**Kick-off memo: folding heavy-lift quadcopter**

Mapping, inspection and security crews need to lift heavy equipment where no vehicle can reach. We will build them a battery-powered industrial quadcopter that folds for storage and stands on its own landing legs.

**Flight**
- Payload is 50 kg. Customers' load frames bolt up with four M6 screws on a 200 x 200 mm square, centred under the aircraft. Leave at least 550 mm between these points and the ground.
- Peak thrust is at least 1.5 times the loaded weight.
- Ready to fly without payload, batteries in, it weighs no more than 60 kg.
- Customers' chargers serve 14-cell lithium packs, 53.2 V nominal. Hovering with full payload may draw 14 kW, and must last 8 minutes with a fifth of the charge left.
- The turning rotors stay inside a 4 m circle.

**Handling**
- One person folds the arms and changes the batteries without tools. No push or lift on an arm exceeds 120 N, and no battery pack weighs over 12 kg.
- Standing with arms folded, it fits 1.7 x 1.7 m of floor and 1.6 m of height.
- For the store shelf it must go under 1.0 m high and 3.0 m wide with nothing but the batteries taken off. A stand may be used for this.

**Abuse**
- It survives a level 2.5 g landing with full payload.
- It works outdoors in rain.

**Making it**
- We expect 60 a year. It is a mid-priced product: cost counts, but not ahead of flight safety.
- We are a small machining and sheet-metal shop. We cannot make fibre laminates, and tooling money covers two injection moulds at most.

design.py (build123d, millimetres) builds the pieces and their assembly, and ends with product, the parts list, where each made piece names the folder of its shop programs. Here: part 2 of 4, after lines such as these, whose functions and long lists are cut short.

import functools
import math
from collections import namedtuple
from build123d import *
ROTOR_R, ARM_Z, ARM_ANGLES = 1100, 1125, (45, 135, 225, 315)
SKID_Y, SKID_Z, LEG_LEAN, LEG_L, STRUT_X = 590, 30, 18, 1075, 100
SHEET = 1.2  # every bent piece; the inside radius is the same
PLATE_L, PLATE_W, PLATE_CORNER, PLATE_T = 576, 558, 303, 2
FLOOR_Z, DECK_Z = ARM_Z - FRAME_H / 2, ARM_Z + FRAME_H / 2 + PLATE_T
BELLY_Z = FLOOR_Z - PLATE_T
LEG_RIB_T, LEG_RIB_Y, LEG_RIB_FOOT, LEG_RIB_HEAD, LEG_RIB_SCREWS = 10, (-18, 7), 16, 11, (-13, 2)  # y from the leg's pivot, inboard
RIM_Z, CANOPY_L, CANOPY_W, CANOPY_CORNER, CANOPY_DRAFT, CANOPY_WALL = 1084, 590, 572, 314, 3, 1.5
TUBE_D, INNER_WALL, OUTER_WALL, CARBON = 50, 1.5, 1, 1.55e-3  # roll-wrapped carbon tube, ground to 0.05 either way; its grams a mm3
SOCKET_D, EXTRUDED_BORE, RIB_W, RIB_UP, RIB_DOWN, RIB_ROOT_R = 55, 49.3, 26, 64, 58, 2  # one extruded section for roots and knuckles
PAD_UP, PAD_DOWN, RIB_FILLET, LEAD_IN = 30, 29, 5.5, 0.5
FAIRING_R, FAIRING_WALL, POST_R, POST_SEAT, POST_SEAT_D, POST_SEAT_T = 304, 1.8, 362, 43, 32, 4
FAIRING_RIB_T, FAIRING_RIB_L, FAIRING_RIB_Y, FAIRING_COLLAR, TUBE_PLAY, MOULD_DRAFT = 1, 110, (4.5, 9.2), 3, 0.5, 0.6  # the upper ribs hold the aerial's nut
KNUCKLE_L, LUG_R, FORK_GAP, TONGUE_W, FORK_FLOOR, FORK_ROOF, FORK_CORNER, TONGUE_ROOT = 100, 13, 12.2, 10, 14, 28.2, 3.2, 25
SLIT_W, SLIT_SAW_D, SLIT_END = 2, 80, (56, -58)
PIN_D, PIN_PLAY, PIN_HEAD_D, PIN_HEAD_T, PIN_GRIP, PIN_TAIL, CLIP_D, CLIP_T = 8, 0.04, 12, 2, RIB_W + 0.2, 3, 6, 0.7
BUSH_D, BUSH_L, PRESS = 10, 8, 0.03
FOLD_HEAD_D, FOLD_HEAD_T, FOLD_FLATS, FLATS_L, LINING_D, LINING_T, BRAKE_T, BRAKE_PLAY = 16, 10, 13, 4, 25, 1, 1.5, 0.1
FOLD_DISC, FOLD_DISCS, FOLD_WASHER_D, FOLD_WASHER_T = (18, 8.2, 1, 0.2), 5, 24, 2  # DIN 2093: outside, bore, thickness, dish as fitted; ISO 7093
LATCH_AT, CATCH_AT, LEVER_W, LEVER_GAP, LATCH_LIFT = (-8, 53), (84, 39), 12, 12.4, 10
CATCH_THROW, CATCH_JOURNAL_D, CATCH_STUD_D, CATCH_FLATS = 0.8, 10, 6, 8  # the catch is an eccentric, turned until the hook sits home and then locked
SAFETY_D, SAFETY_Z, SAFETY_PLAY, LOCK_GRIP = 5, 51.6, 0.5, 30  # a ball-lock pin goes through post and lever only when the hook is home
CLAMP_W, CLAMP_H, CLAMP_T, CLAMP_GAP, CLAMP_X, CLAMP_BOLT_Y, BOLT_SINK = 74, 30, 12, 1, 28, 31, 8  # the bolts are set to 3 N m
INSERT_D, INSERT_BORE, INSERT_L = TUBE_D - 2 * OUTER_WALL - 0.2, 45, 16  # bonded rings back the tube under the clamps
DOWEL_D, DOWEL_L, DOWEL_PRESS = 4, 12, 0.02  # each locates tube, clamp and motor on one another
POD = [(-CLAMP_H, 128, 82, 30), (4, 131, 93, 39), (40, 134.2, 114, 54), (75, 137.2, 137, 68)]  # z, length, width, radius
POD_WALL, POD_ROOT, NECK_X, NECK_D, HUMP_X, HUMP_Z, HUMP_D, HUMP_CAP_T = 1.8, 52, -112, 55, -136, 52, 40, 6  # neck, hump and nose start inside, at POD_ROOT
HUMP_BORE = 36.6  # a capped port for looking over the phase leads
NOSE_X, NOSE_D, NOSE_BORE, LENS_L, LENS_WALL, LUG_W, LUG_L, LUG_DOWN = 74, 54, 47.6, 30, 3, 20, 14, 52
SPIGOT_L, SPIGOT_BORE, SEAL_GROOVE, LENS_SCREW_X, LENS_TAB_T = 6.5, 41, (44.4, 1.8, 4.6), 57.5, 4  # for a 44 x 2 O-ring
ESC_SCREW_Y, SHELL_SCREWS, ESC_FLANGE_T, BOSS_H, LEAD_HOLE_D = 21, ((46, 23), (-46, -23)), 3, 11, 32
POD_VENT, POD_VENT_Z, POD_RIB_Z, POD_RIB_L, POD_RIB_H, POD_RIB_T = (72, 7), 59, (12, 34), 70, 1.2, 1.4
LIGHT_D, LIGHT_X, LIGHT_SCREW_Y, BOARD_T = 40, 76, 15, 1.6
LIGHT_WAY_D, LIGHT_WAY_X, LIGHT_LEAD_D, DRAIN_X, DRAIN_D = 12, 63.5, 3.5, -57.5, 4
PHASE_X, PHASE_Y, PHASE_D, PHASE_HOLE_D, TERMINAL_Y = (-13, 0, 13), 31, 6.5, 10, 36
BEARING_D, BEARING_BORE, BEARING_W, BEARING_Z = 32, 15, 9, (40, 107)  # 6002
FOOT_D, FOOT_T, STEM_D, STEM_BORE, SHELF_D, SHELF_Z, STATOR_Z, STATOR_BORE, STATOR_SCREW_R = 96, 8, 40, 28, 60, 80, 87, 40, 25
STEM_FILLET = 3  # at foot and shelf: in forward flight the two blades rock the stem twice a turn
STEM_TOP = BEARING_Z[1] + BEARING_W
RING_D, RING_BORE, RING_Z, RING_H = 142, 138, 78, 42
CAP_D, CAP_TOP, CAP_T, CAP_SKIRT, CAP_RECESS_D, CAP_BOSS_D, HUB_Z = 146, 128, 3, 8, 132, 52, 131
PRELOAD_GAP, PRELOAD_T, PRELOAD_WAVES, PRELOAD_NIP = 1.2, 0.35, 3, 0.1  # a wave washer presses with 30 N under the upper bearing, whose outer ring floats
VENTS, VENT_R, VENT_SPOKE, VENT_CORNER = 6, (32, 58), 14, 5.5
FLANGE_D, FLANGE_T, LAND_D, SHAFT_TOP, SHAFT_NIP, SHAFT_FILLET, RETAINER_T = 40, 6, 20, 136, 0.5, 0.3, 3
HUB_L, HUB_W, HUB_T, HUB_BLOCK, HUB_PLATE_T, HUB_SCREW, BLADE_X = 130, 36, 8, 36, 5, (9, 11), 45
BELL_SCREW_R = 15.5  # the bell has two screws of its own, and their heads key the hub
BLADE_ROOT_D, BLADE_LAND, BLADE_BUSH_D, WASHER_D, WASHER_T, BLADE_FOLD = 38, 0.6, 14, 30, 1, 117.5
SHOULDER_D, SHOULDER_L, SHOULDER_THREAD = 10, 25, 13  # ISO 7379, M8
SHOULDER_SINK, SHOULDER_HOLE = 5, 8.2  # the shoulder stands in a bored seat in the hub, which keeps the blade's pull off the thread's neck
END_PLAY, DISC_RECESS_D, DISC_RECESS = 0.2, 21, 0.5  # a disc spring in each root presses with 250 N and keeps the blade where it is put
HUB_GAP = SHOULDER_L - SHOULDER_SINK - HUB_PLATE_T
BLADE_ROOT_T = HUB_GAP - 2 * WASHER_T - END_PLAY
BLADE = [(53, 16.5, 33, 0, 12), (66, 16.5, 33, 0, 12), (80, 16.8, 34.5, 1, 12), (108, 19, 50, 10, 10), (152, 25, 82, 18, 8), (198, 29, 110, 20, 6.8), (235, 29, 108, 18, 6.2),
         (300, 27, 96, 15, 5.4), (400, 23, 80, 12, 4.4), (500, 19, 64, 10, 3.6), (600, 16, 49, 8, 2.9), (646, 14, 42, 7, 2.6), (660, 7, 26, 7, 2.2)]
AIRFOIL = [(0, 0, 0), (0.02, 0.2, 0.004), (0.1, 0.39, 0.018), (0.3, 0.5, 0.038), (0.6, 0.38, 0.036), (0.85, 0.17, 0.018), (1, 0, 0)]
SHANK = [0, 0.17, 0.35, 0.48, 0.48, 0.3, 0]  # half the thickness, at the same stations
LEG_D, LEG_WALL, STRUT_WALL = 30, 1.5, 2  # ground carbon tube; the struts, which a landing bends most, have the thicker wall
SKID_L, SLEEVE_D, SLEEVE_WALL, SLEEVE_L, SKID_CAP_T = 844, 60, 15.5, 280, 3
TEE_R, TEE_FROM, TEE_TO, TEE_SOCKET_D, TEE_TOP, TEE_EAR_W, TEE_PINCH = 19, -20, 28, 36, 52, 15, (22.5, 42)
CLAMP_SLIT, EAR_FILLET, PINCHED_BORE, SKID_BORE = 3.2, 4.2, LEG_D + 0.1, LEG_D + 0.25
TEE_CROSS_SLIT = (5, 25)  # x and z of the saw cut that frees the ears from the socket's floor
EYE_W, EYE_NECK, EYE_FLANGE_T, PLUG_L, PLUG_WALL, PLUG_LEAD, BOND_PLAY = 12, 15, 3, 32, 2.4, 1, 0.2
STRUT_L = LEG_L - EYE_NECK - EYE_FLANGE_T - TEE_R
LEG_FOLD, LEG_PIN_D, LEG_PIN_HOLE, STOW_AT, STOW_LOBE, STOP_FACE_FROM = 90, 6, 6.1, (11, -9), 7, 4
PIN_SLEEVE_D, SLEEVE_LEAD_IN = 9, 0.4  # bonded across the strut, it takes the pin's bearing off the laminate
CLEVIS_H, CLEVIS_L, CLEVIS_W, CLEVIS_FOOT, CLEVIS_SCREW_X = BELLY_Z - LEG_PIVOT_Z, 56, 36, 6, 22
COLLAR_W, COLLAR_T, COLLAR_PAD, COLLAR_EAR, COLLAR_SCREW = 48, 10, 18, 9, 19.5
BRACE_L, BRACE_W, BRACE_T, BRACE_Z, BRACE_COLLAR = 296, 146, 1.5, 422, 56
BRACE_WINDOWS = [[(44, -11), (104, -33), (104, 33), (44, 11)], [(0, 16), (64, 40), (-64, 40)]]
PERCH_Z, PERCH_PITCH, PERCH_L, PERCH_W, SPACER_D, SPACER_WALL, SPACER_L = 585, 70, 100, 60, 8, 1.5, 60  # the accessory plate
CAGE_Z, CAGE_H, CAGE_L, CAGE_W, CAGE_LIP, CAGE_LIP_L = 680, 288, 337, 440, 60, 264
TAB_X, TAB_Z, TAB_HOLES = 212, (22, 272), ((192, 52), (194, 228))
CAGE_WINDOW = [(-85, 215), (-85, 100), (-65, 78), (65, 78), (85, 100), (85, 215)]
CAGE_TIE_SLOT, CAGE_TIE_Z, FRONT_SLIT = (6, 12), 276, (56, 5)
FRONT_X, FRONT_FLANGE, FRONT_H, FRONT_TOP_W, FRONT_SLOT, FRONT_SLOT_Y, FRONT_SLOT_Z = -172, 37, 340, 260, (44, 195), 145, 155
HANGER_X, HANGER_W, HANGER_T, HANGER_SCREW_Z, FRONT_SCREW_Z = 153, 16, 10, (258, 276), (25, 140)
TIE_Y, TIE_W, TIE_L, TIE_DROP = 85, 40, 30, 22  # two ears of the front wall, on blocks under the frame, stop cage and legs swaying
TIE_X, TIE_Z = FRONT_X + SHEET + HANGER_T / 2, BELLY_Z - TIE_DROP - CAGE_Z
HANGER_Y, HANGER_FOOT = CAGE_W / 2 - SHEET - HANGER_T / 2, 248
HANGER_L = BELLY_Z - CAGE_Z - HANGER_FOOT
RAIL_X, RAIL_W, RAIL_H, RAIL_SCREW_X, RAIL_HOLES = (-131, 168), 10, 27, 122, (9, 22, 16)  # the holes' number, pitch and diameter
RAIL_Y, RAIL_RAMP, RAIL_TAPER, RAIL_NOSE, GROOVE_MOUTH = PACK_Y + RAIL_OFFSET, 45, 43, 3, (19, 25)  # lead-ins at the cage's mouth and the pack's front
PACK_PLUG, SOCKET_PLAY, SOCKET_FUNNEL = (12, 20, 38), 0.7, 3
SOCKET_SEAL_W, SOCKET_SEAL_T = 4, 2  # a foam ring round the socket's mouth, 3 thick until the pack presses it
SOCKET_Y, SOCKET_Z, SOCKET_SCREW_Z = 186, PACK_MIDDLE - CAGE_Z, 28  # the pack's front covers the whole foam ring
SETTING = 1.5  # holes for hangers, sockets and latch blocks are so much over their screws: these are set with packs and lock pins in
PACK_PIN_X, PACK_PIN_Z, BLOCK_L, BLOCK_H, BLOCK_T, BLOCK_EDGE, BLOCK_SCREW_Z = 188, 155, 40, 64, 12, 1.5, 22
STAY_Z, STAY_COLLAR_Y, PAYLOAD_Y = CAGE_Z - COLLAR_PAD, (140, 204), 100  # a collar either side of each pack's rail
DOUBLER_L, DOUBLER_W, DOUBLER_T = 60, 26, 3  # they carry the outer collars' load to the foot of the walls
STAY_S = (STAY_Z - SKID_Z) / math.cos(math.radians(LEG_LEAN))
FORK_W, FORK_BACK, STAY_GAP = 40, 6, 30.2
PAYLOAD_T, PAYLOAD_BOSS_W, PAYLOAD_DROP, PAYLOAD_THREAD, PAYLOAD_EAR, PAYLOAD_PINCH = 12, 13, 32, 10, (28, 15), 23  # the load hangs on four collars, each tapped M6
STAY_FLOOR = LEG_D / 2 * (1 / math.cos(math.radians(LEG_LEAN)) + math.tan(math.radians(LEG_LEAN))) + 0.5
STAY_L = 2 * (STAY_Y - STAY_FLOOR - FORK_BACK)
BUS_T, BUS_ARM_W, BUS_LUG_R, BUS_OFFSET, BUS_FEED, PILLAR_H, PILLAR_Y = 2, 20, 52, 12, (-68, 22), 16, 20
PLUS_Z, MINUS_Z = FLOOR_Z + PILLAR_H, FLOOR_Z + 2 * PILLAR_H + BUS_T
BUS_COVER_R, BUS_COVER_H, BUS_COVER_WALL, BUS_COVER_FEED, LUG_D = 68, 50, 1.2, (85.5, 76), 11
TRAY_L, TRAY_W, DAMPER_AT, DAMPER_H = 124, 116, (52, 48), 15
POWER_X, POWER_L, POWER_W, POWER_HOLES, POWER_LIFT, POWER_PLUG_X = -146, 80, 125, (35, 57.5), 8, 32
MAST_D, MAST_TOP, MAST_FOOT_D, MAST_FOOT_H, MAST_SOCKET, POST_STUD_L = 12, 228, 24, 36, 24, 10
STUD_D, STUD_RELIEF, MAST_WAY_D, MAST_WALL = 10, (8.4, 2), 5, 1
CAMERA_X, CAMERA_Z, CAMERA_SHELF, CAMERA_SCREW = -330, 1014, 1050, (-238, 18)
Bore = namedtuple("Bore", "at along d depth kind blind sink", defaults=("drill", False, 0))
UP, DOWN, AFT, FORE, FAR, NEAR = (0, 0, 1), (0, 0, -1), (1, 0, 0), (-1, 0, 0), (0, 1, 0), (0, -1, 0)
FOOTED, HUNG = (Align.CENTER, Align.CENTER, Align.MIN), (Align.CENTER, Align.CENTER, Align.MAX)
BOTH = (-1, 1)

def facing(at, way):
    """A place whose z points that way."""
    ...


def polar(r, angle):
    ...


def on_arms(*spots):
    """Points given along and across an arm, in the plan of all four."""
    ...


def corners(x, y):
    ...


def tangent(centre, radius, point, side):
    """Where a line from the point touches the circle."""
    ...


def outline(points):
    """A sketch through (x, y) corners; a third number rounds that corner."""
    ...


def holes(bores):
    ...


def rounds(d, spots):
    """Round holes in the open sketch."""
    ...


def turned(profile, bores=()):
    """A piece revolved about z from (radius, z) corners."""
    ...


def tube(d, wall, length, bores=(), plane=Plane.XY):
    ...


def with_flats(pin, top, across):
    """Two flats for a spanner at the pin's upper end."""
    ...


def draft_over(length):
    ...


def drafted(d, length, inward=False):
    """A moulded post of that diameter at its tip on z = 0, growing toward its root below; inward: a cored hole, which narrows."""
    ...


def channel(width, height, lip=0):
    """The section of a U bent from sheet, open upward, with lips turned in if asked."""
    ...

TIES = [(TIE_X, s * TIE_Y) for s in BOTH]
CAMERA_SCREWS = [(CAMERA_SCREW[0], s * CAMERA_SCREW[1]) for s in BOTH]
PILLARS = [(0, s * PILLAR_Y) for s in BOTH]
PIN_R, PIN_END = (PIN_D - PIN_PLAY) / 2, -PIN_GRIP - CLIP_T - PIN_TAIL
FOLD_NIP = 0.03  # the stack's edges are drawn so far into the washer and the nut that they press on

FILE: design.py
FOLD_STACK = RIB_W / 2 + FOLD_WASHER_T + FOLD_DISCS * FOLD_DISC[2] + FOLD_DISC[3] - 2 * FOLD_NIP  # from the arm's middle to the nut
FOLD_PIN_END, FOLD_THREAD, FOLD_HEAD_R = -39, 16, (FOLD_HEAD_D - PIN_PLAY) / 2


def fold_pin_profile(stock=0):
    """Its end is threaded M8; stock: what is left on head and shank for grinding."""
    head, r, stud = FOLD_HEAD_R + stock, PIN_R + stock, FOLD_PIN_END + FOLD_THREAD
    return [(0, FOLD_HEAD_T), (head, FOLD_HEAD_T), (head, 0), (r, 0), (r, stud + 0.5), (PIN_R, stud), (PIN_R, FOLD_PIN_END + 0.8), (PIN_R - 0.8, FOLD_PIN_END), (0, FOLD_PIN_END)]


def make_fold_pin():
    return with_flats(turned(fold_pin_profile()), FOLD_HEAD_T, FOLD_FLATS)


CATCH_TOP, CATCH_END, CATCH_THREAD = (RIB_W + LEVER_GAP) / 2 + FLATS_L, -15.5, 10.5


def catch_profile(journal_from=LEVER_GAP):
    """The eccentric begins at z = 0, on the cheek against which the M6 nut draws it."""
    journal, stud = CATCH_JOURNAL_D / 2 - PIN_PLAY, CATCH_STUD_D / 2 - PIN_PLAY / 2
    return [(0, CATCH_TOP), (journal, CATCH_TOP), (journal, journal_from), (stud, journal_from), (stud, CATCH_END + 0.6), (stud - 0.6, CATCH_END), (0, CATCH_END)]


def make_catch_pin():
    with BuildPart() as pin:
        add(turned(catch_profile()))
        with Locations((CATCH_THROW, 0, 0)):
            Cylinder(PIN_R, LEVER_GAP, align=FOOTED)
    return with_flats(pin.part, CATCH_TOP, CATCH_FLATS)


# ---------------------------------------------------------------- pods (origin where the motor's axis meets the arm's)
BOLT_BORES = [Bore((0, s * CLAMP_BOLT_Y, CLAMP_H), DOWN, 5.5, CLAMP_H) for s in BOTH]
CLAMP_BORES = [*BOLT_BORES, Bore((0, 0, CLAMP_H), DOWN, DOWEL_D - DOWEL_PRESS, 7, "ream")]
POD_CAP_BORES = [*BOLT_BORES, *[Bore((0, s * CLAMP_BOLT_Y, CLAMP_H), DOWN, 9, BOLT_SINK, "flat", True) for s in BOTH],
                 *[Bore((0, s * ESC_SCREW_Y, CLAMP_H), DOWN, 4, 8.5, "tap", True) for s in BOTH]]


def half_clamp(bores):
    with BuildPart() as piece:
        with BuildSketch(Plane.YZ):
            add(outline([(-CLAMP_W / 2, CLAMP_GAP / 2), (CLAMP_W / 2, CLAMP_GAP / 2), (CLAMP_W / 2, CLAMP_H, 1), (-CLAMP_W / 2, CLAMP_H, 1)]))
            Circle(TUBE_D / 2, mode=Mode.SUBTRACT)
        extrude(amount=CLAMP_T / 2, both=True)
        holes(bores)
    return piece.part


def make_pod_clamp():
    return half_clamp(CLAMP_BORES)


def make_pod_cap():
    """The lower half: the bolts' heads are sunk in it, and the speed controller hangs on it by screws of its own."""
    return half_clamp(POD_CAP_BORES)


def insert_profile():
    r, bore, h = INSERT_D / 2, INSERT_BORE / 2, INSERT_L / 2
    return [(bore, -h), (r - LEAD_IN, -h), (r, LEAD_IN - h), (r, h), (bore, h)]


def make_tube_insert():
    return turned(insert_profile())


def pod_body(wall):
    with BuildPart() as body:
        for z, length, width, radius in POD:
            with BuildSketch(Plane.XY.offset(z)):
                RectangleRounded(length - 2 * wall, width - 2 * wall, radius - wall)
        loft()
    return body.part


POD_FLOOR = POD[0][0]
FLOOR_BOSSES = [*[(x, y, 7, 2.8) for x, y in SHELL_SCREWS], (LENS_SCREW_X, 0, 5.8, 2.3)]  # x, y, across, pilot


def pod_room():
    """It widens all the way up, so that one core leaves it."""
    with BuildPart() as room:
        add(pod_body(POD_WALL))
        with Locations((0, 0, POD_FLOOR)):
            Box(200, 200, 2 * POD_WALL, mode=Mode.SUBTRACT)
        for x, y, across, _ in FLOOR_BOSSES:
            with Locations((x, y, POD_FLOOR + BOSS_H)):
                add(drafted(across, BOSS_H), mode=Mode.SUBTRACT)
    return room.part


def make_pod_shell():
    with BuildPart() as nose:
        with Locations(facing((NOSE_X, 0, 0), AFT)):
            add(drafted(NOSE_D, NOSE_X - POD_ROOT))
            add(drafted(NOSE_BORE + 0.1, NOSE_X - POD_ROOT, inward=True), mode=Mode.SUBTRACT)
        with Locations(*[facing((LIGHT_X, s * LIGHT_SCREW_Y, 0), AFT) for s in BOTH]):
            add(drafted(4.4, LIGHT_X - POD_ROOT))
    with BuildPart() as ribs:
        with Locations(*[(0, 0, z) for z in POD_RIB_Z]):
            Box(POD_RIB_L, CAP_D, POD_RIB_T)
        add(pod_body(-POD_RIB_H), mode=Mode.INTERSECT)
    with BuildPart() as piece:
        add(pod_body(0))
        add(nose.part)
        add(ribs.part)
        for x, z, outside, bore in ((NECK_X, 0, NECK_D, TUBE_D + TUBE_PLAY + 2 * draft_over(-NECK_X - POD_ROOT)), (HUMP_X, HUMP_Z, HUMP_D, HUMP_BORE)):
            with Locations(facing((x, 0, z), FORE)):
                add(drafted(outside, -x - POD_ROOT))
                add(drafted(bore, -x - POD_ROOT, inward=True), mode=Mode.SUBTRACT)
        add(pod_room(), mode=Mode.SUBTRACT)
        with BuildSketch(Plane.YZ):
            with Locations((0, POD_VENT_Z)):
                SlotOverall(*POD_VENT)
        extrude(amount=NOSE_X, mode=Mode.SUBTRACT)
        with Locations((0, 0, POD_FLOOR)):
            Box(2 * CLAMP_X + CLAMP_T + 2, CLAMP_W + 1, 2 * POD_WALL, mode=Mode.SUBTRACT)
        holes([Bore((NOSE_X, 0, 0), FORE, LIGHT_WAY_D, 14), Bore((DRAIN_X, 0, POD_FLOOR), UP, DRAIN_D, POD_WALL),
               *[Bore((LIGHT_X, s * LIGHT_SCREW_Y, 0), FORE, 1.7, 10) for s in BOTH],
               *[Bore((x, y, POD_FLOOR), UP, pilot, BOSS_H) for x, y, _, pilot in FLOOR_BOSSES]])
    return piece.part


def make_lens():
    """Along z from its seat on the pod's nose; its lug points to -y and reaches back under the pod's floor."""
    r, spigot, bore, (groove, near, far), back = NOSE_D / 2, NOSE_BORE / 2 - 0.2, SPIGOT_BORE / 2, SEAL_GROOVE, LENS_SCREW_X - 4 - NOSE_X
    with BuildPart() as piece:
        with BuildSketch(Plane.YZ):
            add(outline([(POD_FLOOR, 0), (POD_FLOOR, back), (POD_FLOOR - LENS_TAB_T, back), (POD_FLOOR - LENS_TAB_T, -9), (-LUG_DOWN, -2, 3),
                         (-LUG_DOWN, LUG_L, 6), (4 - r, LUG_L), (4 - r, 0)]))
        extrude(amount=LUG_W / 2, both=True)
        add(turned([(0, -SPIGOT_L), (spigot - LEAD_IN, -SPIGOT_L), (spigot, LEAD_IN - SPIGOT_L), (spigot, -far), (groove / 2, -far), (groove / 2, -near), (spigot, -near),
                    (spigot, 0), (r, 0), (r, LENS_L, 20), (0, LENS_L)]))
        add(turned([(0, -SPIGOT_L), (bore, -SPIGOT_L), (bore, 1), (r - LENS_WALL, 5), (r - LENS_WALL, LENS_L - LENS_WALL, 20 - LENS_WALL), (0, LENS_L - LENS_WALL)]), mode=Mode.SUBTRACT)
        holes([Bore((0, POD_FLOOR, LENS_SCREW_X - NOSE_X), NEAR, 3.3, LENS_TAB_T)])
    return piece.part


def make_light_board():
    with BuildPart() as piece:
        with BuildSketch():
            Circle(LIGHT_D / 2)
            rounds(2.4, [(s * LIGHT_SCREW_Y, 0) for s in BOTH])
        extrude(amount=BOARD_T)
    return piece.part


# ---------------------------------------------------------------- motors and propellers
FOOT_TOP = CLAMP_H + FOOT_T
POD_BOLTS, ESC_SCREWS, HUB_SCREWS = corners(CLAMP_X, CLAMP_BOLT_Y), corners(CLAMP_X, ESC_SCREW_Y), corners(*HUB_SCREW)
FLANGE_SCREWS, BELL_SCREWS = [(y, x) for x, y in HUB_SCREWS], [(0, s * BELL_SCREW_R) for s in BOTH]  # the hub lies across the arm
STATOR_SCREWS = [polar(STATOR_SCREW_R, 30 + 60 * k) for k in range(6)]
AIR_HOLES = [*corners(34, 13), (-9, -32), (9, -32)]
BASE_BORES = [*[Bore((x, y, CLAMP_H), UP, 5, FOOT_T, "tap") for x, y in POD_BOLTS],
              *[Bore((s * CLAMP_X, 0, CLAMP_H), UP, DOWEL_D + 0.1, FOOT_T, sink=LEAD_IN) for s in BOTH],
              *[Bore((x, PHASE_Y, CLAMP_H), UP, PHASE_HOLE_D, FOOT_T) for x in PHASE_X],
              *[Bore((x, y, CLAMP_H), UP, 16, FOOT_T) for x, y in AIR_HOLES],
              *[Bore((x, y, STATOR_Z), DOWN, 4, STATOR_Z - SHELF_Z, "tap") for x, y in STATOR_SCREWS]]


def base_profile():
    seat, slip = BEARING_D / 2 - 0.01, BEARING_D / 2 + 0.01  # N7 for the lower 6002, whose shoulder takes the lift; G7 for the upper
    low, high, c = BEARING_Z[0], BEARING_Z[1] - PRELOAD_GAP, LEAD_IN
    stem, stator, bore = STEM_D / 2, STATOR_BORE / 2 - 0.02, STEM_BORE / 2
    return [(seat + c, CLAMP_H), (FOOT_D / 2 - c, CLAMP_H), (FOOT_D / 2, CLAMP_H + c), (FOOT_D / 2, FOOT_TOP), (stem, FOOT_TOP, STEM_FILLET), (stem, SHELF_Z, STEM_FILLET),
            (SHELF_D / 2, SHELF_Z), (SHELF_D / 2, STATOR_Z), (stator, STATOR_Z), (stator, STEM_TOP - c), (stator - c, STEM_TOP),
            (slip + c, STEM_TOP), (slip, STEM_TOP - c), (slip, high), (bore, high), (bore, low + BEARING_W), (seat, low + BEARING_W),
            (seat, low), (seat + c, low - c)]


def make_motor_base():
    return turned(base_profile(), BASE_BORES)


FLANGE_TOP = CAP_TOP - CAP_T
SHAFT_R, SHAFT_END = BEARING_BORE / 2 - 0.005, BEARING_Z[0] + SHAFT_NIP  # it ends short, so that the retainer clamps the inner rings
SHAFT_BORES = [Bore((0, 0, SHAFT_END), UP, 6, 15, "tap", True), Bore((0, 0, SHAFT_TOP), DOWN, 10, 12, blind=True),  # it stays solid through the upper bearing
               *[Bore((x, y, FLANGE_TOP), DOWN, 5, FLANGE_T, "tap") for x, y in FLANGE_SCREWS],
               *[Bore((x, y, FLANGE_TOP), DOWN, 4, FLANGE_T, "tap") for x, y in BELL_SCREWS]]


def shaft_profile(stock=0):
    """stock: what is left on the journal for grinding."""
    r, c, pilot, flange = SHAFT_R + stock, LEAD_IN, BEARING_BORE / 2 - 0.025, FLANGE_TOP - FLANGE_T
    return [(0, SHAFT_END), (SHAFT_R - c, SHAFT_END), (r, SHAFT_END + c + stock), (r, STEM_TOP, SHAFT_FILLET), (LAND_D / 2, STEM_TOP), (LAND_D / 2, flange),
            (FLANGE_D / 2, flange), (FLANGE_D / 2, FLANGE_TOP), (pilot, FLANGE_TOP), (pilot, SHAFT_TOP - c), (pilot - c, SHAFT_TOP), (0, SHAFT_TOP)]


def make_motor_shaft():
    return turned(shaft_profile(), SHAFT_BORES)


def retainer_profile():
    return [(3.3, 0), (LAND_D / 2 - LEAD_IN, 0), (LAND_D / 2, LEAD_IN), (LAND_D / 2, RETAINER_T), (3.3, RETAINER_T)]


def make_shaft_retainer():
    return turned(retainer_profile())


def sleeve_profile():
    r, bore, length = LAND_D / 2 - 0.5, BEARING_BORE / 2 + 0.25, BEARING_Z[1] - BEARING_Z[0] - BEARING_W
    return [(bore, 0), (r, 0), (r, length), (bore, length)]


def make_bearing_sleeve():
    return turned(sleeve_profile())


RING_TOP = RING_Z + RING_H
CAP_SPIGOT_R = RING_BORE / 2 - 0.02  # the magnet ring is bonded on it, and three screws under the cap's rim drive it
CAP_BORES = [Bore((x, y, HUB_Z), DOWN, d, HUB_Z - FLANGE_TOP) for d, points in ((5.5, FLANGE_SCREWS), (4.5, BELL_SCREWS)) for x, y in points]
RING_SCREW_Z, RING_SCREW_WAYS = RING_TOP - CAP_SKIRT / 2, [Vector(*polar(1, 120 * k)) for k in range(3)]
SKIRT_BORES = [Bore(tuple(out * RING_BORE / 2 + (0, 0, RING_SCREW_Z)), tuple(-out), 3, 3.1, "tap") for out in RING_SCREW_WAYS]


def cap_profile():
    skirt, pilot = RING_TOP - CAP_SKIRT, BEARING_BORE / 2
    return [(pilot, FLANGE_TOP), (CAP_RECESS_D / 2, FLANGE_TOP), (CAP_RECESS_D / 2, skirt), (CAP_SPIGOT_R - LEAD_IN, skirt), (CAP_SPIGOT_R, skirt + 1),
            (CAP_SPIGOT_R, RING_TOP), (CAP_D / 2, RING_TOP), (CAP_D / 2, CAP_TOP - 3), (CAP_D / 2 - 3, CAP_TOP), (CAP_BOSS_D / 2 + 3, CAP_TOP),
            (CAP_BOSS_D / 2, HUB_Z), (pilot, HUB_Z)]


def make_rotor_cap():
    with BuildSketch() as vents:
        Circle(VENT_R[1])
        Circle(VENT_R[0], mode=Mode.SUBTRACT)
        with PolarLocations(VENT_R[1] / 2 + 5, VENTS):
            Rectangle(VENT_R[1], VENT_SPOKE, mode=Mode.SUBTRACT)
        fillet(vents.vertices(), VENT_CORNER)
    with BuildPart() as piece:
        add(turned(cap_profile(), CAP_BORES + SKIRT_BORES))
        extrude(Pos(0, 0, FLANGE_TOP) * vents.sketch, amount=CAP_T, mode=Mode.SUBTRACT)
    return piece.part


HUB_H = HUB_T + HUB_GAP
HUB_BORES = [Bore((0, 0, HUB_H), DOWN, BEARING_BORE, HUB_H, "ream"), *[Bore((x, y, HUB_H), DOWN, 5.5, HUB_H) for x, y in HUB_SCREWS],
             *[Bore((s * BLADE_X, 0, HUB_T), DOWN, SHOULDER_HOLE, HUB_T) for s in BOTH], *[Bore((s * BELL_SCREW_R, 0, 0), UP, 7.5, 4.5, "flat", True) for s in BOTH]]
HUB_SEATS = [Bore((s * BLADE_X, 0, HUB_T), DOWN, SHOULDER_D, SHOULDER_SINK, "flat", True, LEAD_IN) for s in BOTH]


def make_hub():
    with BuildPart() as piece:
        with BuildSketch():
            SlotOverall(HUB_L, HUB_W)
        extrude(amount=HUB_T)
        with BuildSketch(Plane.XY.offset(HUB_T)):
            RectangleRounded(HUB_BLOCK, HUB_W, 3)
        extrude(amount=HUB_GAP)
        holes(HUB_BORES + HUB_SEATS)
    return piece.part


HUB_PLATE_BORES = [Bore((s * BLADE_X, 0, HUB_PLATE_T), DOWN, SHOULDER_D, HUB_PLATE_T, "ream") for s in BOTH]


def make_hub_plate():
    with BuildPart() as piece:
        with BuildSketch():
            SlotOverall(HUB_L, HUB_W)
            rounds(5.5, HUB_SCREWS)
        extrude(amount=HUB_PLATE_T)
        holes(HUB_PLATE_BORES)
    return piece.part


def blade_section(row):
    """Clear of the hub, the oval shank turns into the airfoil over 80 mm."""
    radius, lead, chord, pitch, thick = row
    blend, points = min(max(radius - BLADE[1][0], 0) / 80, 1), {}
    for (u, half, mean), shank in zip(AIRFOIL, SHANK):
        y, half = lead - u * chord, thick * (half * blend + shank * (1 - blend)) + BLADE_LAND / 2 * u ** 4
        for side in BOTH:
            points[side * math.sqrt(u)] = Vector(radius - BLADE_X, y, y * math.tan(math.radians(pitch)) + mean * chord * blend + side * half)
    steps = sorted(points)
    return Face(Wire([Edge.make_spline([points[t] for t in steps], parameters=steps), Edge.make_line(points[1], points[-1])]))


@functools.cache
def make_left_blade():
    """Turns counter-clockwise; the origin is its pivot. One hand on all four rotors could not fly, so only one diagonal takes this one"""
    r, h = BLADE_ROOT_D / 2, BLADE_ROOT_T / 2
    with BuildPart() as piece:
        loft([blade_section(row) for row in BLADE])
        add(turned([(BLADE_BUSH_D / 2, -h), (r - 0.4, -h), (r, -1), (r, 1), (r - 0.4, h), (BLADE_BUSH_D / 2, h)]))
        holes([Bore((0, 0, h), DOWN, DISC_RECESS_D, DISC_RECESS)])
    return piece.part


def make_right_blade():
    with BuildPart() as piece:
        add(mirror(make_left_blade(), Plane.XZ, mode=Mode.PRIVATE))
    return piece.part


BLADE_BUSH_L, BLADE_BUSH_R = BLADE_ROOT_T - 2 * DISC_RECESS, BLADE_BUSH_D / 2 - 0.05


def blade_bush_profile():
    r, h = BLADE_BUSH_R, BLADE_BUSH_L / 2
    return [(SHOULDER_D / 2, -h), (r - LEAD_IN, -h), (r, LEAD_IN - h), (r, h), (SHOULDER_D / 2, h)]


def make_blade_bush():
    return turned(blade_bush_profile())


def make_blade_washer():
    return tube(WASHER_D, (WASHER_D - SHOULDER_D - 0.4) / 2, WASHER_T)


# ---------------------------------------------------------------- legs
PLUG_SCREW = PLUG_L / 2  # from the tube's end
STRUT_BORES = [Bore((LEG_D / 2, 0, STAY_S - TEE_R), FORE, PIN_SLEEVE_D + BOND_PLAY, LEG_D), Bore((0, LEG_D / 2, STRUT_L - PLUG_SCREW), NEAR, 4.5, 4)]
SKID_BORES = [Bore((SKID_L / 2 + s * STRUT_X, 0, LEG_D / 2), DOWN, 4.2, 4) for s in BOTH]
STAY_BORES = [Bore((x, 0, -LEG_D / 2), UP, 4.5, 4) for x in (PLUG_SCREW, STAY_L - PLUG_SCREW)]
PIN_SLEEVE_BORES = [Bore((0, 0, s * LEG_D / 2), (0, 0, -s), LEG_PIN_HOLE, 1, sink=SLEEVE_LEAD_IN) for s in BOTH]


def make_strut():
    return tube(LEG_D, STRUT_WALL, STRUT_L, STRUT_BORES)


def pin_sleeve_profile():
    r, bore, h = PIN_SLEEVE_D / 2, LEG_PIN_HOLE / 2, LEG_D / 2
    return [(bore, -h), (r - SLEEVE_LEAD_IN, -h), (r, SLEEVE_LEAD_IN - h), (r, h), (bore, h)]


def make_pin_sleeve():
    return turned(pin_sleeve_profile(), PIN_SLEEVE_BORES)


def make_skid():
    return tube(LEG_D, LEG_WALL, SKID_L, SKID_BORES, Plane.YZ)


def make_stay():
    return tube(LEG_D, LEG_WALL, STAY_L, STAY_BORES, Plane.YZ)


def make_skid_sleeve():
    return tube(SLEEVE_D, SLEEVE_WALL, SLEEVE_L)


def make_spacer():
    return tube(SPACER_D, SPACER_WALL, SPACER_L)


TEE_BORES = [Bore((TEE_PINCH[0], -TEE_EAR_W / 2, TEE_PINCH[1]), FAR, 4.5, TEE_EAR_W / 2),
             Bore((TEE_PINCH[0], CLAMP_SLIT / 2, TEE_PINCH[1]), FAR, 4, (TEE_EAR_W - CLAMP_SLIT) / 2, "tap"), Bore((0, 0, TEE_R), DOWN, 4, 5, "tap")]


def make_skid_tee():
    with BuildPart() as piece:
        with BuildSketch(Plane.YZ.offset(TEE_FROM)):
            Circle(TEE_R)
            Rectangle(2 * TEE_R, TEE_R, align=(Align.CENTER, Align.MIN))
        extrude(amount=TEE_TO - TEE_FROM)
        with BuildSketch(Plane.XY.offset(TEE_R)) as socket:
            Circle(TEE_SOCKET_D / 2)
            Rectangle(TEE_TO, TEE_EAR_W, align=(Align.MIN, Align.CENTER))
            fillet([v for v in socket.vertices() if 10 < v.X < TEE_TO - 1], EAR_FILLET)
        extrude(amount=TEE_TOP - TEE_R)
        with BuildSketch(Plane.YZ.offset(TEE_TO)):
            with Locations((0, TEE_TOP)):
                SlotCenterToCenter(2 * (TEE_TOP - TEE_R - 6), CLAMP_SLIT, rotation=90)
        extrude(amount=-TEE_TO, mode=Mode.SUBTRACT)
        with Locations((TEE_CROSS_SLIT[0], 0, TEE_CROSS_SLIT[1])):
            Box(TEE_TO, 2 * TEE_R, SLIT_W, align=(Align.MIN, Align.CENTER, Align.CENTER), mode=Mode.SUBTRACT)
        holes([Bore((TEE_TO, 0, 0), FORE, SKID_BORE, TEE_TO - TEE_FROM, sink=LEAD_IN), Bore((0, 0, TEE_TOP), DOWN, PINCHED_BORE, TEE_TOP - TEE_R, sink=LEAD_IN), *TEE_BORES])
    return piece.part


def plug_r(wall):
    return (LEG_D - BOND_PLAY) / 2 - wall


def plug_profile(wall, length):
    """What is bonded into a leg's tube of that wall: it runs down from z = 0."""
    r = plug_r(wall)
    return [(r, 0), (r, PLUG_LEAD - length), (r - PLUG_LEAD, -length), (r - PLUG_WALL, -length), (r - PLUG_WALL, 0)]

def stow_lobe(hole):
    """The lug round the leg's pivot, drawn out to a lobe round the lock pin's hole."""
    way, spread = math.degrees(math.atan2(hole[1], hole[0])), math.degrees(math.acos((LUG_R - STOW_LOBE) / math.hypot(*hole)))
    flanks = [(polar(LUG_R, way + s * spread), tuple(Vector(hole) + Vector(polar(STOW_LOBE, way + s * spread)))[:2]) for s in BOTH]
    with BuildSketch() as sketch:
        Circle(LUG_R)
        add(outline([*flanks[0], *flanks[1][::-1]]))
        with Locations(hole):
            Circle(STOW_LOBE)
    return sketch.sketch


EYE_STOW_AT = tuple(Vector(STOW_AT).rotate(Axis.Z, LEG_LEAN + LEG_FOLD))[:2]
EYE_BORES = [Bore((EYE_W / 2, 0, 0), FORE, PIN_D, EYE_W, "ream", sink=LEAD_IN), Bore((EYE_W / 2, *EYE_STOW_AT), FORE, LEG_PIN_HOLE, EYE_W, sink=LEAD_IN),
             Bore((0, plug_r(STRUT_WALL), -EYE_NECK - EYE_FLANGE_T - PLUG_SCREW), NEAR, 4, 4, "tap")]


def make_strut_eye():
    """A flat eye on a plug, about its pin; +y is inboard."""
    with BuildPart() as piece:
        with BuildSketch(Plane.YZ):
            add(stow_lobe(EYE_STOW_AT))
            Rectangle(2 * LUG_R, EYE_NECK, align=(Align.CENTER, Align.MAX))
        extrude(amount=EYE_W / 2, both=True)
        with Locations((0, 0, -EYE_NECK - EYE_FLANGE_T)):
            Cylinder(LEG_D / 2, EYE_FLANGE_T, align=FOOTED)
            add(turned(plug_profile(STRUT_WALL, PLUG_L)))
        holes(EYE_BORES)
    return piece.part


CLEVIS_FLOOR = CLEVIS_H - CLEVIS_FOOT
CLEVIS_SCREWS, CLEVIS_RIB_SCREWS = [(s * CLEVIS_SCREW_X, 0) for s in BOTH], [(0, y) for y in LEG_RIB_SCREWS]
CLEVIS_BORES = [Bore((RIB_W / 2, 0, 0), FORE, PIN_D, RIB_W, "ream", sink=LEAD_IN), Bore((RIB_W / 2, *STOW_AT), FORE, LEG_PIN_HOLE, RIB_W, sink=LEAD_IN),
                *[Bore((x, y, CLEVIS_FLOOR), UP, 5.5, CLEVIS_FOOT) for x, y in CLEVIS_SCREWS + CLEVIS_RIB_SCREWS]]


def make_leg_clevis():
    """+y is inboard. The eye's flange lands on the cheeks' sloping outer edges when the leg is folded."""
    def stop_face(run):
        return tuple(Vector(run, -EYE_NECK).rotate(Axis.Z, -LEG_LEAN - LEG_FOLD))[:2]

    w, rise = CLEVIS_W / 2, math.radians(LEG_LEAN + LEG_FOLD - 90)
    heel, root = stop_face(-STOP_FACE_FROM), stop_face((EYE_NECK * math.sin(rise) - CLEVIS_FLOOR) / math.cos(rise))
    with BuildPart() as piece:
        with BuildSketch(Plane.YZ):
            add(stow_lobe(STOW_AT))
            add(outline([(-w, CLEVIS_H), (-w, CLEVIS_FLOOR), (*root, RIB_FILLET), heel, tangent((0, 0), LUG_R, heel, 1), STOW_AT, (w, STOW_AT[1]), (w, CLEVIS_H)]))
        extrude(amount=RIB_W / 2, both=True)
        Box(FORK_GAP, 2 * CLEVIS_W, 2 * CLEVIS_H, mode=Mode.SUBTRACT)
        with BuildSketch(Plane.XY.offset(CLEVIS_FLOOR)):
            RectangleRounded(CLEVIS_L, CLEVIS_W, 8)
        extrude(amount=CLEVIS_FOOT)
        holes(CLEVIS_BORES)
    return piece.part


FORK_SHOULDER = STAY_FLOOR + FORK_BACK
FORK_BORES = [Bore((FORK_W / 2, 0, 0), FORE, LEG_PIN_HOLE, FORK_W, sink=LEAD_IN), Bore((0, FORK_SHOULDER + PLUG_SCREW, -plug_r(LEG_WALL)), UP, 4, 4, "tap")]


def make_stay_fork():
    """Opens toward -y; the origin is on its lock pin."""
    with BuildPart() as piece:
        with BuildSketch(Plane.YZ):
            Circle(LEG_D / 2)
            Rectangle(FORK_SHOULDER, LEG_D, align=(Align.MIN, Align.CENTER))
        extrude(amount=FORK_W / 2, both=True)
        with Locations((0, STAY_FLOOR - LEG_D, 0)):
            Box(STAY_GAP, 2 * LEG_D, 2 * LEG_D, mode=Mode.SUBTRACT)
        with Locations(facing((0, FORK_SHOULDER, 0), NEAR)):
            add(turned(plug_profile(LEG_WALL, PLUG_L)))
        holes(FORK_BORES)
    return piece.part


COLLAR_BORES = [*[Bore((s * COLLAR_SCREW, COLLAR_PAD, 0), NEAR, 4.5, COLLAR_PAD - CLAMP_SLIT / 2, blind=True) for s in BOTH],
                *[Bore((s * COLLAR_SCREW, -COLLAR_EAR, 0), FAR, 4, COLLAR_EAR + CLAMP_SLIT / 2, "tap") for s in BOTH]]


def make_collar():
    """A slit collar for 30 mm tube; the screws that fix a plate to its pad also draw it shut."""
    with BuildPart() as piece:
        with BuildSketch() as sketch:
            add(outline([(-COLLAR_W / 2, -COLLAR_EAR, 1), (COLLAR_W / 2, -COLLAR_EAR, 1), (COLLAR_W / 2, COLLAR_PAD, 1), (-COLLAR_W / 2, COLLAR_PAD, 1)]))
            Circle(COLLAR_PAD - 0.2)
            fillet([v for v in sketch.vertices() if abs(v.Y + COLLAR_EAR) < 0.01 and abs(v.X) < COLLAR_PAD], EAR_FILLET)
            Circle(PINCHED_BORE / 2, mode=Mode.SUBTRACT)
            Rectangle(COLLAR_W, CLAMP_SLIT, align=(Align.MIN, Align.CENTER), mode=Mode.SUBTRACT)
        extrude(amount=COLLAR_T / 2, both=True)
        holes([*COLLAR_BORES, Bore((0, 0, COLLAR_T / 2), DOWN, PINCHED_BORE, 1, sink=LEAD_IN)])
    return piece.part


PAYLOAD_BORES = [Bore((0, PAYLOAD_DROP, 0), NEAR, 6, PAYLOAD_THREAD, "tap", True),
                 Bore((PAYLOAD_PINCH, PAYLOAD_EAR[1] / 2, 0), NEAR, 4.5, PAYLOAD_EAR[1] / 2, blind=True),
                 Bore((PAYLOAD_PINCH, -PAYLOAD_EAR[1] / 2, 0), FAR, 4, (PAYLOAD_EAR[1] - CLAMP_SLIT) / 2, "tap")]


def make_payload_collar():
    """It goes round the undrilled stay; +y points down, and the blind thread keeps a long screw off the carbon."""
    ring = COLLAR_PAD - 0.2
    with BuildPart() as piece:
        with BuildSketch() as sketch:
            Circle(ring)
            Rectangle(PAYLOAD_BOSS_W, PAYLOAD_DROP, align=(Align.CENTER, Align.MIN))
            Rectangle(*PAYLOAD_EAR, align=(Align.MIN, Align.CENTER))
            fillet([v for v in sketch.vertices() if abs(math.hypot(v.X, v.Y) - ring) < 0.01 and v.X > -ring / 2], EAR_FILLET)
            Circle(PINCHED_BORE / 2, mode=Mode.SUBTRACT)
            Rectangle(PAYLOAD_EAR[0], CLAMP_SLIT, align=(Align.MIN, Align.CENTER), mode=Mode.SUBTRACT)
        extrude(amount=PAYLOAD_T / 2, both=True)
        holes([*PAYLOAD_BORES, Bore((0, 0, PAYLOAD_T / 2), DOWN, PINCHED_BORE, 1, sink=LEAD_IN)])
    return piece.part


def make_brace():
    with BuildPart() as piece:
        with BuildSketch():
            RectangleRounded(BRACE_L, BRACE_W, 10)
            with PolarLocations(0, 2):
                for window in BRACE_WINDOWS:
                    add(outline([(*p, 2.5) for p in window]), mode=Mode.SUBTRACT)
            rounds(4.5, [(x + s * COLLAR_SCREW, y) for x, y in corners(STRUT_X, BRACE_COLLAR) for s in BOTH])
        extrude(amount=BRACE_T)
    return piece.part


def make_accessory_plate():
    with BuildPart() as piece:
        with BuildSketch():
            RectangleRounded(PERCH_W, PERCH_L, 5)
            rounds(4.5, corners(COLLAR_SCREW, PERCH_PITCH / 2))
            rounds(14, [(0, 0)])
        extrude(amount=BRACE_T)
    return piece.part


# ---------------------------------------------------------------- cage (z from its underside)
STAY_SEATS = [(i * STRUT_X, j * y) for i in BOTH for y in STAY_COLLAR_Y for j in BOTH]
STAY_SCREWS = [(x + s * COLLAR_SCREW, y) for x, y in STAY_SEATS for s in BOTH]
RAIL_SCREWS = corners(RAIL_SCREW_X, RAIL_Y)
FRONT_SCREWS = [(-HANGER_X, z) for z in FRONT_SCREW_Z]
HANGER_SCREWS = [(s * HANGER_X, z) for s in BOTH for z in HANGER_SCREW_Z]
BLOCK_SCREWS = [(PACK_PIN_X, PACK_PIN_Z + s * BLOCK_SCREW_Z) for s in BOTH]


def make_cage_tub():
    a, (low, high), lip = CAGE_L / 2, TAB_Z, CAGE_H - 3 * SHEET
    with BuildSketch(Plane.XZ) as side:
        add(outline([(-a, -1), (a, -1), (a, low - 12), (a + 12, low), (TAB_X, low, 8), (TAB_X, high, 4), (a, high, 3), (a, lip, 3), (CAGE_LIP_L / 2, lip),
                     (CAGE_LIP_L / 2, CAGE_H + 1), (-CAGE_LIP_L / 2, CAGE_H + 1), (-CAGE_LIP_L / 2, lip), (-a, lip, 3)]))
        add(outline([(*p, 8) for p in CAGE_WINDOW]), mode=Mode.SUBTRACT)
        rounds(14, TAB_HOLES[:1])
        with Locations(TAB_HOLES[1]):
            RectangleRounded(18, 28, 4, mode=Mode.SUBTRACT)
        with Locations((0, CAGE_TIE_Z)):
            RectangleRounded(*CAGE_TIE_SLOT, 2, mode=Mode.SUBTRACT)
        rounds(5 + SETTING, HANGER_SCREWS)
        rounds(6.4, FRONT_SCREWS)  # for M5 clinch nuts
        rounds(4 + SETTING, BLOCK_SCREWS)
        rounds(PIN_D + 2 * SETTING, [(PACK_PIN_X, PACK_PIN_Z)])
    with BuildPart() as piece:
        extrude(Plane.YZ * channel(CAGE_W, CAGE_H, CAGE_LIP), amount=TAB_X + 1, both=True)
        extrude(side.sketch, amount=CAGE_W, both=True, mode=Mode.INTERSECT)
        with BuildSketch():
            RectangleRounded(270, 250, 30)
        extrude(amount=SHEET, mode=Mode.SUBTRACT)
        holes([Bore((x, y, 0), UP, 4.5, SHEET) for x, y in STAY_SCREWS + RAIL_SCREWS] + [Bore((x, y, CAGE_H), DOWN, 4.5, SHEET) for x, y in RAIL_SCREWS])
    return piece.part


def make_floor_doubler():
    with BuildPart() as piece:
        with BuildSketch():
            RectangleRounded(DOUBLER_L, DOUBLER_W, 3)
            rounds(4.5, [(s * COLLAR_SCREW, 0) for s in BOTH])
        extrude(amount=DOUBLER_T)
    return piece.part


SOCKET_SCREWS = [(y, SOCKET_Z + z) for y, z in corners(SOCKET_Y, SOCKET_SCREW_Z)]


def make_cage_front():
    w, top = CAGE_W / 2 + SHEET, FRONT_TOP_W / 2
    with BuildSketch(Plane.YZ) as face:
        add(outline([(-w - 1, 0), (w + 1, 0), (w + 1, CAGE_H), (w - 12, CAGE_H), (top, FRONT_H, 20), (-top, FRONT_H, 20), (12 - w, CAGE_H), (-w - 1, CAGE_H)]))
        with Locations(*[(y, TIE_Z + 14) for _, y in TIES]):
            RectangleRounded(TIE_W, TIE_Z, 6, align=(Align.CENTER, Align.MAX))
        rounds(5 + SETTING, [(y, TIE_Z) for _, y in TIES])
        with Locations(*[(k * FRONT_SLOT_Y, FRONT_SLOT_Z) for k in (-1, 0, 1)]):
            RectangleRounded(*FRONT_SLOT, 12, mode=Mode.SUBTRACT)
        with Locations(*[(s * FRONT_SLOT_Y / 2, FRONT_SLOT_Z) for s in BOTH]):
            SlotOverall(*FRONT_SLIT, mode=Mode.SUBTRACT)
        rounds(4 + SETTING, SOCKET_SCREWS)
    with BuildPart() as piece:
        extrude(Plane((FRONT_X, 0, 0), NEAR, UP) * channel(2 * w, FRONT_FLANGE), amount=BELLY_Z - CAGE_Z, dir=UP)
        extrude(face.sketch, amount=CAGE_L, both=True, mode=Mode.INTERSECT)
        holes([Bore((x, w, z), NEAR, 5 + SETTING, 2 * w) for x, z in FRONT_SCREWS + HANGER_SCREWS[:2]])
    return piece.part


HANGER_BORES = [Bore((0, 0, HANGER_L), DOWN, 5, 12, "tap", True), *[Bore((0, -HANGER_T / 2, z - HANGER_FOOT), FAR, 5, HANGER_T, "tap") for z in HANGER_SCREW_Z]]


def make_cage_hanger():
    with BuildPart() as piece:
        Box(HANGER_W, HANGER_T, HANGER_L, align=FOOTED)
        holes(HANGER_BORES)
    return piece.part


TIE_BORES = [Bore((0, 0, TIE_L), DOWN, 5, 12, "tap", True), Bore((0, -HANGER_T / 2, TIE_L - TIE_DROP), FAR, 5, HANGER_T, "tap")]


def make_tie_block():
    with BuildPart() as piece:
        Box(HANGER_W, HANGER_T, TIE_L, align=FOOTED)
        holes(TIE_BORES)
    return piece.part


def make_socket_gasket():
    """Bonded on the battery socket's face, and drawn as the pack's front presses it."""
    mouth = [side + 2 * (SOCKET_PLAY + SOCKET_FUNNEL) for side in PACK_PLUG[1:]]
    with BuildPart() as piece:
        with BuildSketch(Plane.YZ):
            Rectangle(*[side + 2 * SOCKET_SEAL_W for side in mouth])
            Rectangle(*mouth, mode=Mode.SUBTRACT)
        extrude(amount=SOCKET_SEAL_T)
    return piece.part


RAIL_BORES = [*[Bore((s * RAIL_SCREW_X, 0, 0), UP, 3.3, 16, blind=True) for s in BOTH],
              *[Bore((RAIL_HOLES[1] * (k - RAIL_HOLES[0] // 2), RAIL_W / 2, 12), NEAR, RAIL_HOLES[2], RAIL_W) for k in range(RAIL_HOLES[0])]]


def make_pack_rail():
    """At the cage's mouth a ramp lifts the pack and a taper centres it."""
    (front, mouth), w = RAIL_X, RAIL_W / 2
    with BuildPart() as piece:
        with BuildSketch(Plane.XZ):
            add(outline([(front, 0), (mouth, 0), (mouth - RAIL_H / math.tan(math.radians(RAIL_RAMP)), RAIL_H), (front, RAIL_H)]))
        extrude(amount=w, both=True)
        with BuildSketch():
            half = [(front, w), (mouth - RAIL_TAPER, w), (mouth, RAIL_NOSE / 2)]
            add(outline([(x, -y) for x, y in half] + half[::-1]))
        extrude(amount=RAIL_H, mode=Mode.INTERSECT)
        holes(RAIL_BORES)
    return piece.part


BLOCK_BORES = [Bore((0, 0, BLOCK_T), DOWN, PIN_D + 0.3, BLOCK_T, sink=1), *[Bore((0, s * BLOCK_SCREW_Z, 0), UP, 3.3, BLOCK_T - 2.5, blind=True) for s in BOTH]]


def make_latch_block():
    """Guides a pack's lock pin."""
    with BuildPart() as piece:
        with BuildSketch():
            RectangleRounded(BLOCK_L, BLOCK_H, 5)
        extrude(amount=BLOCK_T)
        chamfer(piece.faces().sort_by(Axis.Z)[-1].edges(), BLOCK_EDGE)
        holes(BLOCK_BORES)
    return piece.part


# ---------------------------------------------------------------- electrics
def make_bus_bar():
    """A pinwheel with a feed tab: turned over, its terminals stand clear of the other bar's."""
    with BuildPart() as piece:
        with BuildSketch() as sketch:
            Circle(31)
            with PolarLocations(0, 4, ARM_ANGLES[0]):
                with Locations(((BUS_LUG_R + 8) / 2, BUS_OFFSET)):
                    RectangleRounded(BUS_LUG_R + 8, BUS_ARM_W, 4)
            with Locations(((BUS_FEED[0] - 10) / 2, BUS_FEED[1] - 6)):
                RectangleRounded(10 - BUS_FEED[0], 36, 4)
            rounds(5.5, PILLARS)
            rounds(8.5, [BUS_FEED])
            rounds(6.4, on_arms((BUS_LUG_R, BUS_OFFSET)))  # for M5 clinch nuts
        extrude(amount=BUS_T)
    return piece.part


def make_bus_cover():
    """It stands on the lower plate, open toward the power switch; the sleeved lugs fill its notches, and the pillars' screws lie deep in two wells."""
    (reach, width), seat = BUS_COVER_FEED, MINUS_Z + BUS_T - FLOOR_Z
    with BuildPart() as piece:
        for wall, mode in ((0, Mode.ADD), (BUS_COVER_WALL, Mode.SUBTRACT)):
            with BuildSketch():
                Circle(BUS_COVER_R - wall)
                Rectangle(reach, width - 2 * wall, align=(Align.MAX, Align.CENTER))
            extrude(amount=BUS_COVER_H - wall, mode=mode)
        with Locations(*[(x, y, seat) for x, y in PILLARS]):
            Cylinder(5 + BUS_COVER_WALL, BUS_COVER_H - seat, align=FOOTED)
        holes([Bore((x, y, BUS_COVER_H), DOWN, d, BUS_COVER_H - floor) for x, y in PILLARS for d, floor in ((10, seat + 2), (5.5, seat))])
        for angle in ARM_ANGLES:
            with BuildSketch(Plane.YZ.rotated((0, 0, angle)).offset(BUS_LUG_R)):
                for y, z in ((BUS_OFFSET, PLUS_Z), (-BUS_OFFSET, MINUS_Z)):
                    with Locations((y, 0)):
                        SlotCenterToCenter(2 * (z + BUS_T + 5 - FLOOR_Z), LUG_D + 0.6, rotation=90)
            extrude(amount=BUS_COVER_R / 2, mode=Mode.SUBTRACT)
    return piece.part


def make_controller_tray():
    with BuildPart() as piece:
        with BuildSketch():
            RectangleRounded(TRAY_L, TRAY_W, 10)
            rounds(3.4, corners(*DAMPER_AT))
            with Locations(*[(0, s * 43) for s in BOTH]):
                SlotOverall(70, 18, mode=Mode.SUBTRACT)
        extrude(amount=SHEET)
    return piece.part


def make_power_board():
    with BuildPart() as piece:
        with BuildSketch():
            Rectangle(POWER_L, POWER_W)
            rounds(3.2, corners(*POWER_HOLES))
        extrude(amount=BOARD_T)
    return piece.part


MAST_L = MAST_TOP - POST_SEAT - MAST_FOOT_H + MAST_SOCKET


def make_mast():
    return tube(MAST_D, MAST_WALL, MAST_L)


def mast_foot_profile():
    """Its stud is M10 x 1, with a relief under the shoulder."""
    r, bore, stud, relief, way = MAST_FOOT_D / 2, MAST_D / 2 + 0.05, STUD_D / 2, STUD_RELIEF[0] / 2, MAST_WAY_D / 2
    return [(way, -POST_STUD_L), (relief, -POST_STUD_L), (stud, stud - relief - POST_STUD_L), (stud, -STUD_RELIEF[1]), (relief, -STUD_RELIEF[1]), (relief, 0), (r, 0),
            (r, MAST_FOOT_H - 6), (r - 3, MAST_FOOT_H), (bore, MAST_FOOT_H), (bore, MAST_FOOT_H - MAST_SOCKET), (way, MAST_FOOT_H - MAST_SOCKET)]


def make_mast_foot():
    return turned(mast_foot_profile())


CAMERA_FOOT_Z, CAMERA_W = RIM_Z - 6, 36


def make_camera_mount():
    """In the frame's coordinates: a foot under the nose, a back plate, a shelf and a yoke."""
    back, rim, width = -CANOPY_L / 2 - 6, -PLATE_L / 2 + 2, CAMERA_W + 6.4
    with BuildPart() as piece:
        with BuildSketch(Plane.XZ):
            add(outline([(CAMERA_SCREW[0] + 10, BELLY_Z), (rim, BELLY_Z), (rim, RIM_Z - 1), (back, RIM_Z - 1), (back, CAMERA_SHELF), (CAMERA_X - 18, CAMERA_SHELF, 1),
                         (CAMERA_X - 18, CAMERA_SHELF - 4), (back, CAMERA_SHELF - 4, 2), (back, CAMERA_Z - 12), (back + 4, CAMERA_Z - 12),
                         (back + 4, CAMERA_FOOT_Z, 10), (CAMERA_SCREW[0] + 10, CAMERA_FOOT_Z)]))
        extrude(amount=26, both=True)
        for side in BOTH:
            with BuildSketch(Plane.XZ.offset(side * width / 2)):
                with Locations((CAMERA_X, (CAMERA_Z + CAMERA_SHELF - 1) / 2 - 5)):
                    Rectangle(20, CAMERA_SHELF - 1 - CAMERA_Z + 10)
                with Locations((CAMERA_X, CAMERA_Z - 8)):
                    Circle(11)
                rounds(3.4, [(CAMERA_X, CAMERA_Z)])
            extrude(amount=-3 * side)
        holes([*[Bore((x, y, BELLY_Z), DOWN, 4.5, 10) for x, y in CAMERA_SCREWS], Bore((back, 0, CAMERA_SHELF + 12), AFT, 8, 6), Bore((CAMERA_X + 10, 0, CAMERA_SHELF), DOWN, 7, 5)])
    return piece.part


# ---------------------------------------------------------------- bought parts
def screw(d, length, head, key, height, pointed=False):
    """head: its (radius, z) corners from the rim up."""
    tip = [(0, -length), (0.1 * d, -length), (d / 2, 0.8 * d - length)] if pointed else [(0, -length), (0.4 * d, -length), (d / 2, 0.1 * d - length)]
    with BuildPart() as piece:
        add(turned([*tip, (d / 2, 0), *head, (0, height)]))
        with BuildSketch(Plane.XY.offset(height)):
            RegularPolygon(key / 2, 6, major_radius=False)
        extrude(amount=-0.55 * height, mode=Mode.SUBTRACT)
    return piece.part


@functools.cache
def cap_screw(d, length):
    r, key = {3: (2.75, 2.5), 4: (3.5, 3), 5: (4.25, 4), 6: (5, 5), 8: (6.5, 6)}[d]
    return screw(d, length, [(r, 0), (r, 0.9 * d), (r - 0.1 * d, d)], key, d)


@functools.cache
def button_screw(d, length):
    r, key = {3: (2.85, 2), 4: (3.8, 2.5), 5: (4.75, 3), 6: (5.25, 4)}[d]
    return screw(d, length, [(r, 0), (r, 0.1 * d), (0.8 * r, 0.35 * d), (0.65 * key, 0.55 * d)], key, 0.55 * d)


@functools.cache
def tapping_screw(d, length):
    return screw(d, length, [(0.95 * d, 0), (0.95 * d, 0.48 * d), (0.62 * d, 0.83 * d)], 0.7 * d, 0.83 * d, pointed=True)


def make_shoulder_screw():
    with BuildPart() as piece:
        add(screw(8, SHOULDER_L + SHOULDER_THREAD, [(8, 0), (8, 6.3), (7.3, 7)], 5, 7))
        Cylinder(SHOULDER_D / 2 - 0.02, SHOULDER_L, align=HUNG)
    return piece.part


@functools.cache
def hex_nut(d, flats, height, collar=0):
    """collar: the height over a nylon insert."""
    with BuildPart() as piece:
        with BuildSketch():
            RegularPolygon(flats / 2, 6, major_radius=False)
            Circle(d / 2, mode=Mode.SUBTRACT)
        extrude(amount=height)
        if collar:
            add(turned([(d / 2, height), (0.47 * flats, height), (0.4 * flats, collar), (d / 2, collar)]))
    return piece.part


@functools.cache
def clinch_nut(d, body, shank):
    return turned([(d / 2, -0.9), (shank / 2, -0.9), (shank / 2, 0), (body / 2, 0), (body / 2, 2), (d / 2, 2)])


def dowel(d, length):
    r, c = d / 2, d / 12
    return turned([(0, 0), (r - c, 0), (r, c), (r, length - c), (r - c, length), (0, length)])


def make_hinge_bush():
    r, h = (BUSH_D + PRESS) / 2, BUSH_L / 2
    return turned([(PIN_D / 2, h), (r, h), (r, 0.3 - h), (r - 0.3, -h), (PIN_D / 2, -h)])


def make_friction_washer():
    return tube(LINING_D, (LINING_D - PIN_D - 0.2) / 2, LINING_T)


def make_clip():
    with BuildPart() as piece:
        with BuildSketch():
            Circle(6)
            Circle(CLIP_D / 2, mode=Mode.SUBTRACT)
            Rectangle(7, 0.85 * CLIP_D, align=(Align.MIN, Align.CENTER), mode=Mode.SUBTRACT)
        extrude(amount=CLIP_T)
    return piece.part


def ball_lock_pin(d, grip=LOCK_GRIP):
    """Its locking balls, which the button frees, are drawn pressed in."""
    r, tip = (d - PIN_PLAY) / 2, -grip - d
    return turned([(0, tip), (r - 1, tip), (r, tip + 1), (r, 0), (r + 3, 0), (r + 3, 2), (r + 0.5, 4), (r + 0.5, 8), (r + 4, 10), (r + 4, 12), (r - 1, 12), (r - 1, 14), (0, 14)])


def make_skid_cap():
    r = LEG_D / 2
    return turned([(0, SKID_CAP_T), (r, SKID_CAP_T, 1), (r, 0), (r - LEG_WALL - 0.05, 0), (r - LEG_WALL - 0.05, -13), (r - 3, -14), (r - 3, 0), (0, 0)])


def o_ring(bore, cord):
    with BuildPart() as piece:
        Torus((bore + cord) / 2, cord / 2)
    return piece.part


def make_bearing_inner():
    return turned([(7.8, 0), (10.2, 0), (10.2, BEARING_W), (7.8, BEARING_W), (7.5, BEARING_W - 0.3), (7.5, 0.3)])


def make_bearing_outer():
    return turned([(10.25, 0.3), (13.6, 0.3), (13.6, 0), (15.7, 0), (16, 0.3), (16, 8.7), (15.7, 9), (13.6, 9), (13.6, 8.7), (10.25, 8.7)])


def make_preload_washer():
    """Its crests are drawn a little into the seat and the bearing that they press on."""
    rise, steps = PRELOAD_GAP + 2 * PRELOAD_NIP - PRELOAD_T, 8 * PRELOAD_WAVES
    edges = [Edge.make_spline([Vector(*polar(r, 360 * k / steps), rise * math.sin(math.pi * PRELOAD_WAVES * k / steps) ** 2) for k in range(steps)], periodic=True)
             for r in (BEARING_D / 2 - 2.3, BEARING_D / 2 - 0.3)]
    with BuildPart() as piece:
        extrude(Face.make_surface_from_curves(*edges), amount=PRELOAD_T, dir=UP)
    return piece.part


def disc_spring(d, bore, thickness, dish):
    return turned([(bore / 2, 0), (d / 2, dish), (d / 2, dish + thickness), (bore / 2, thickness)])
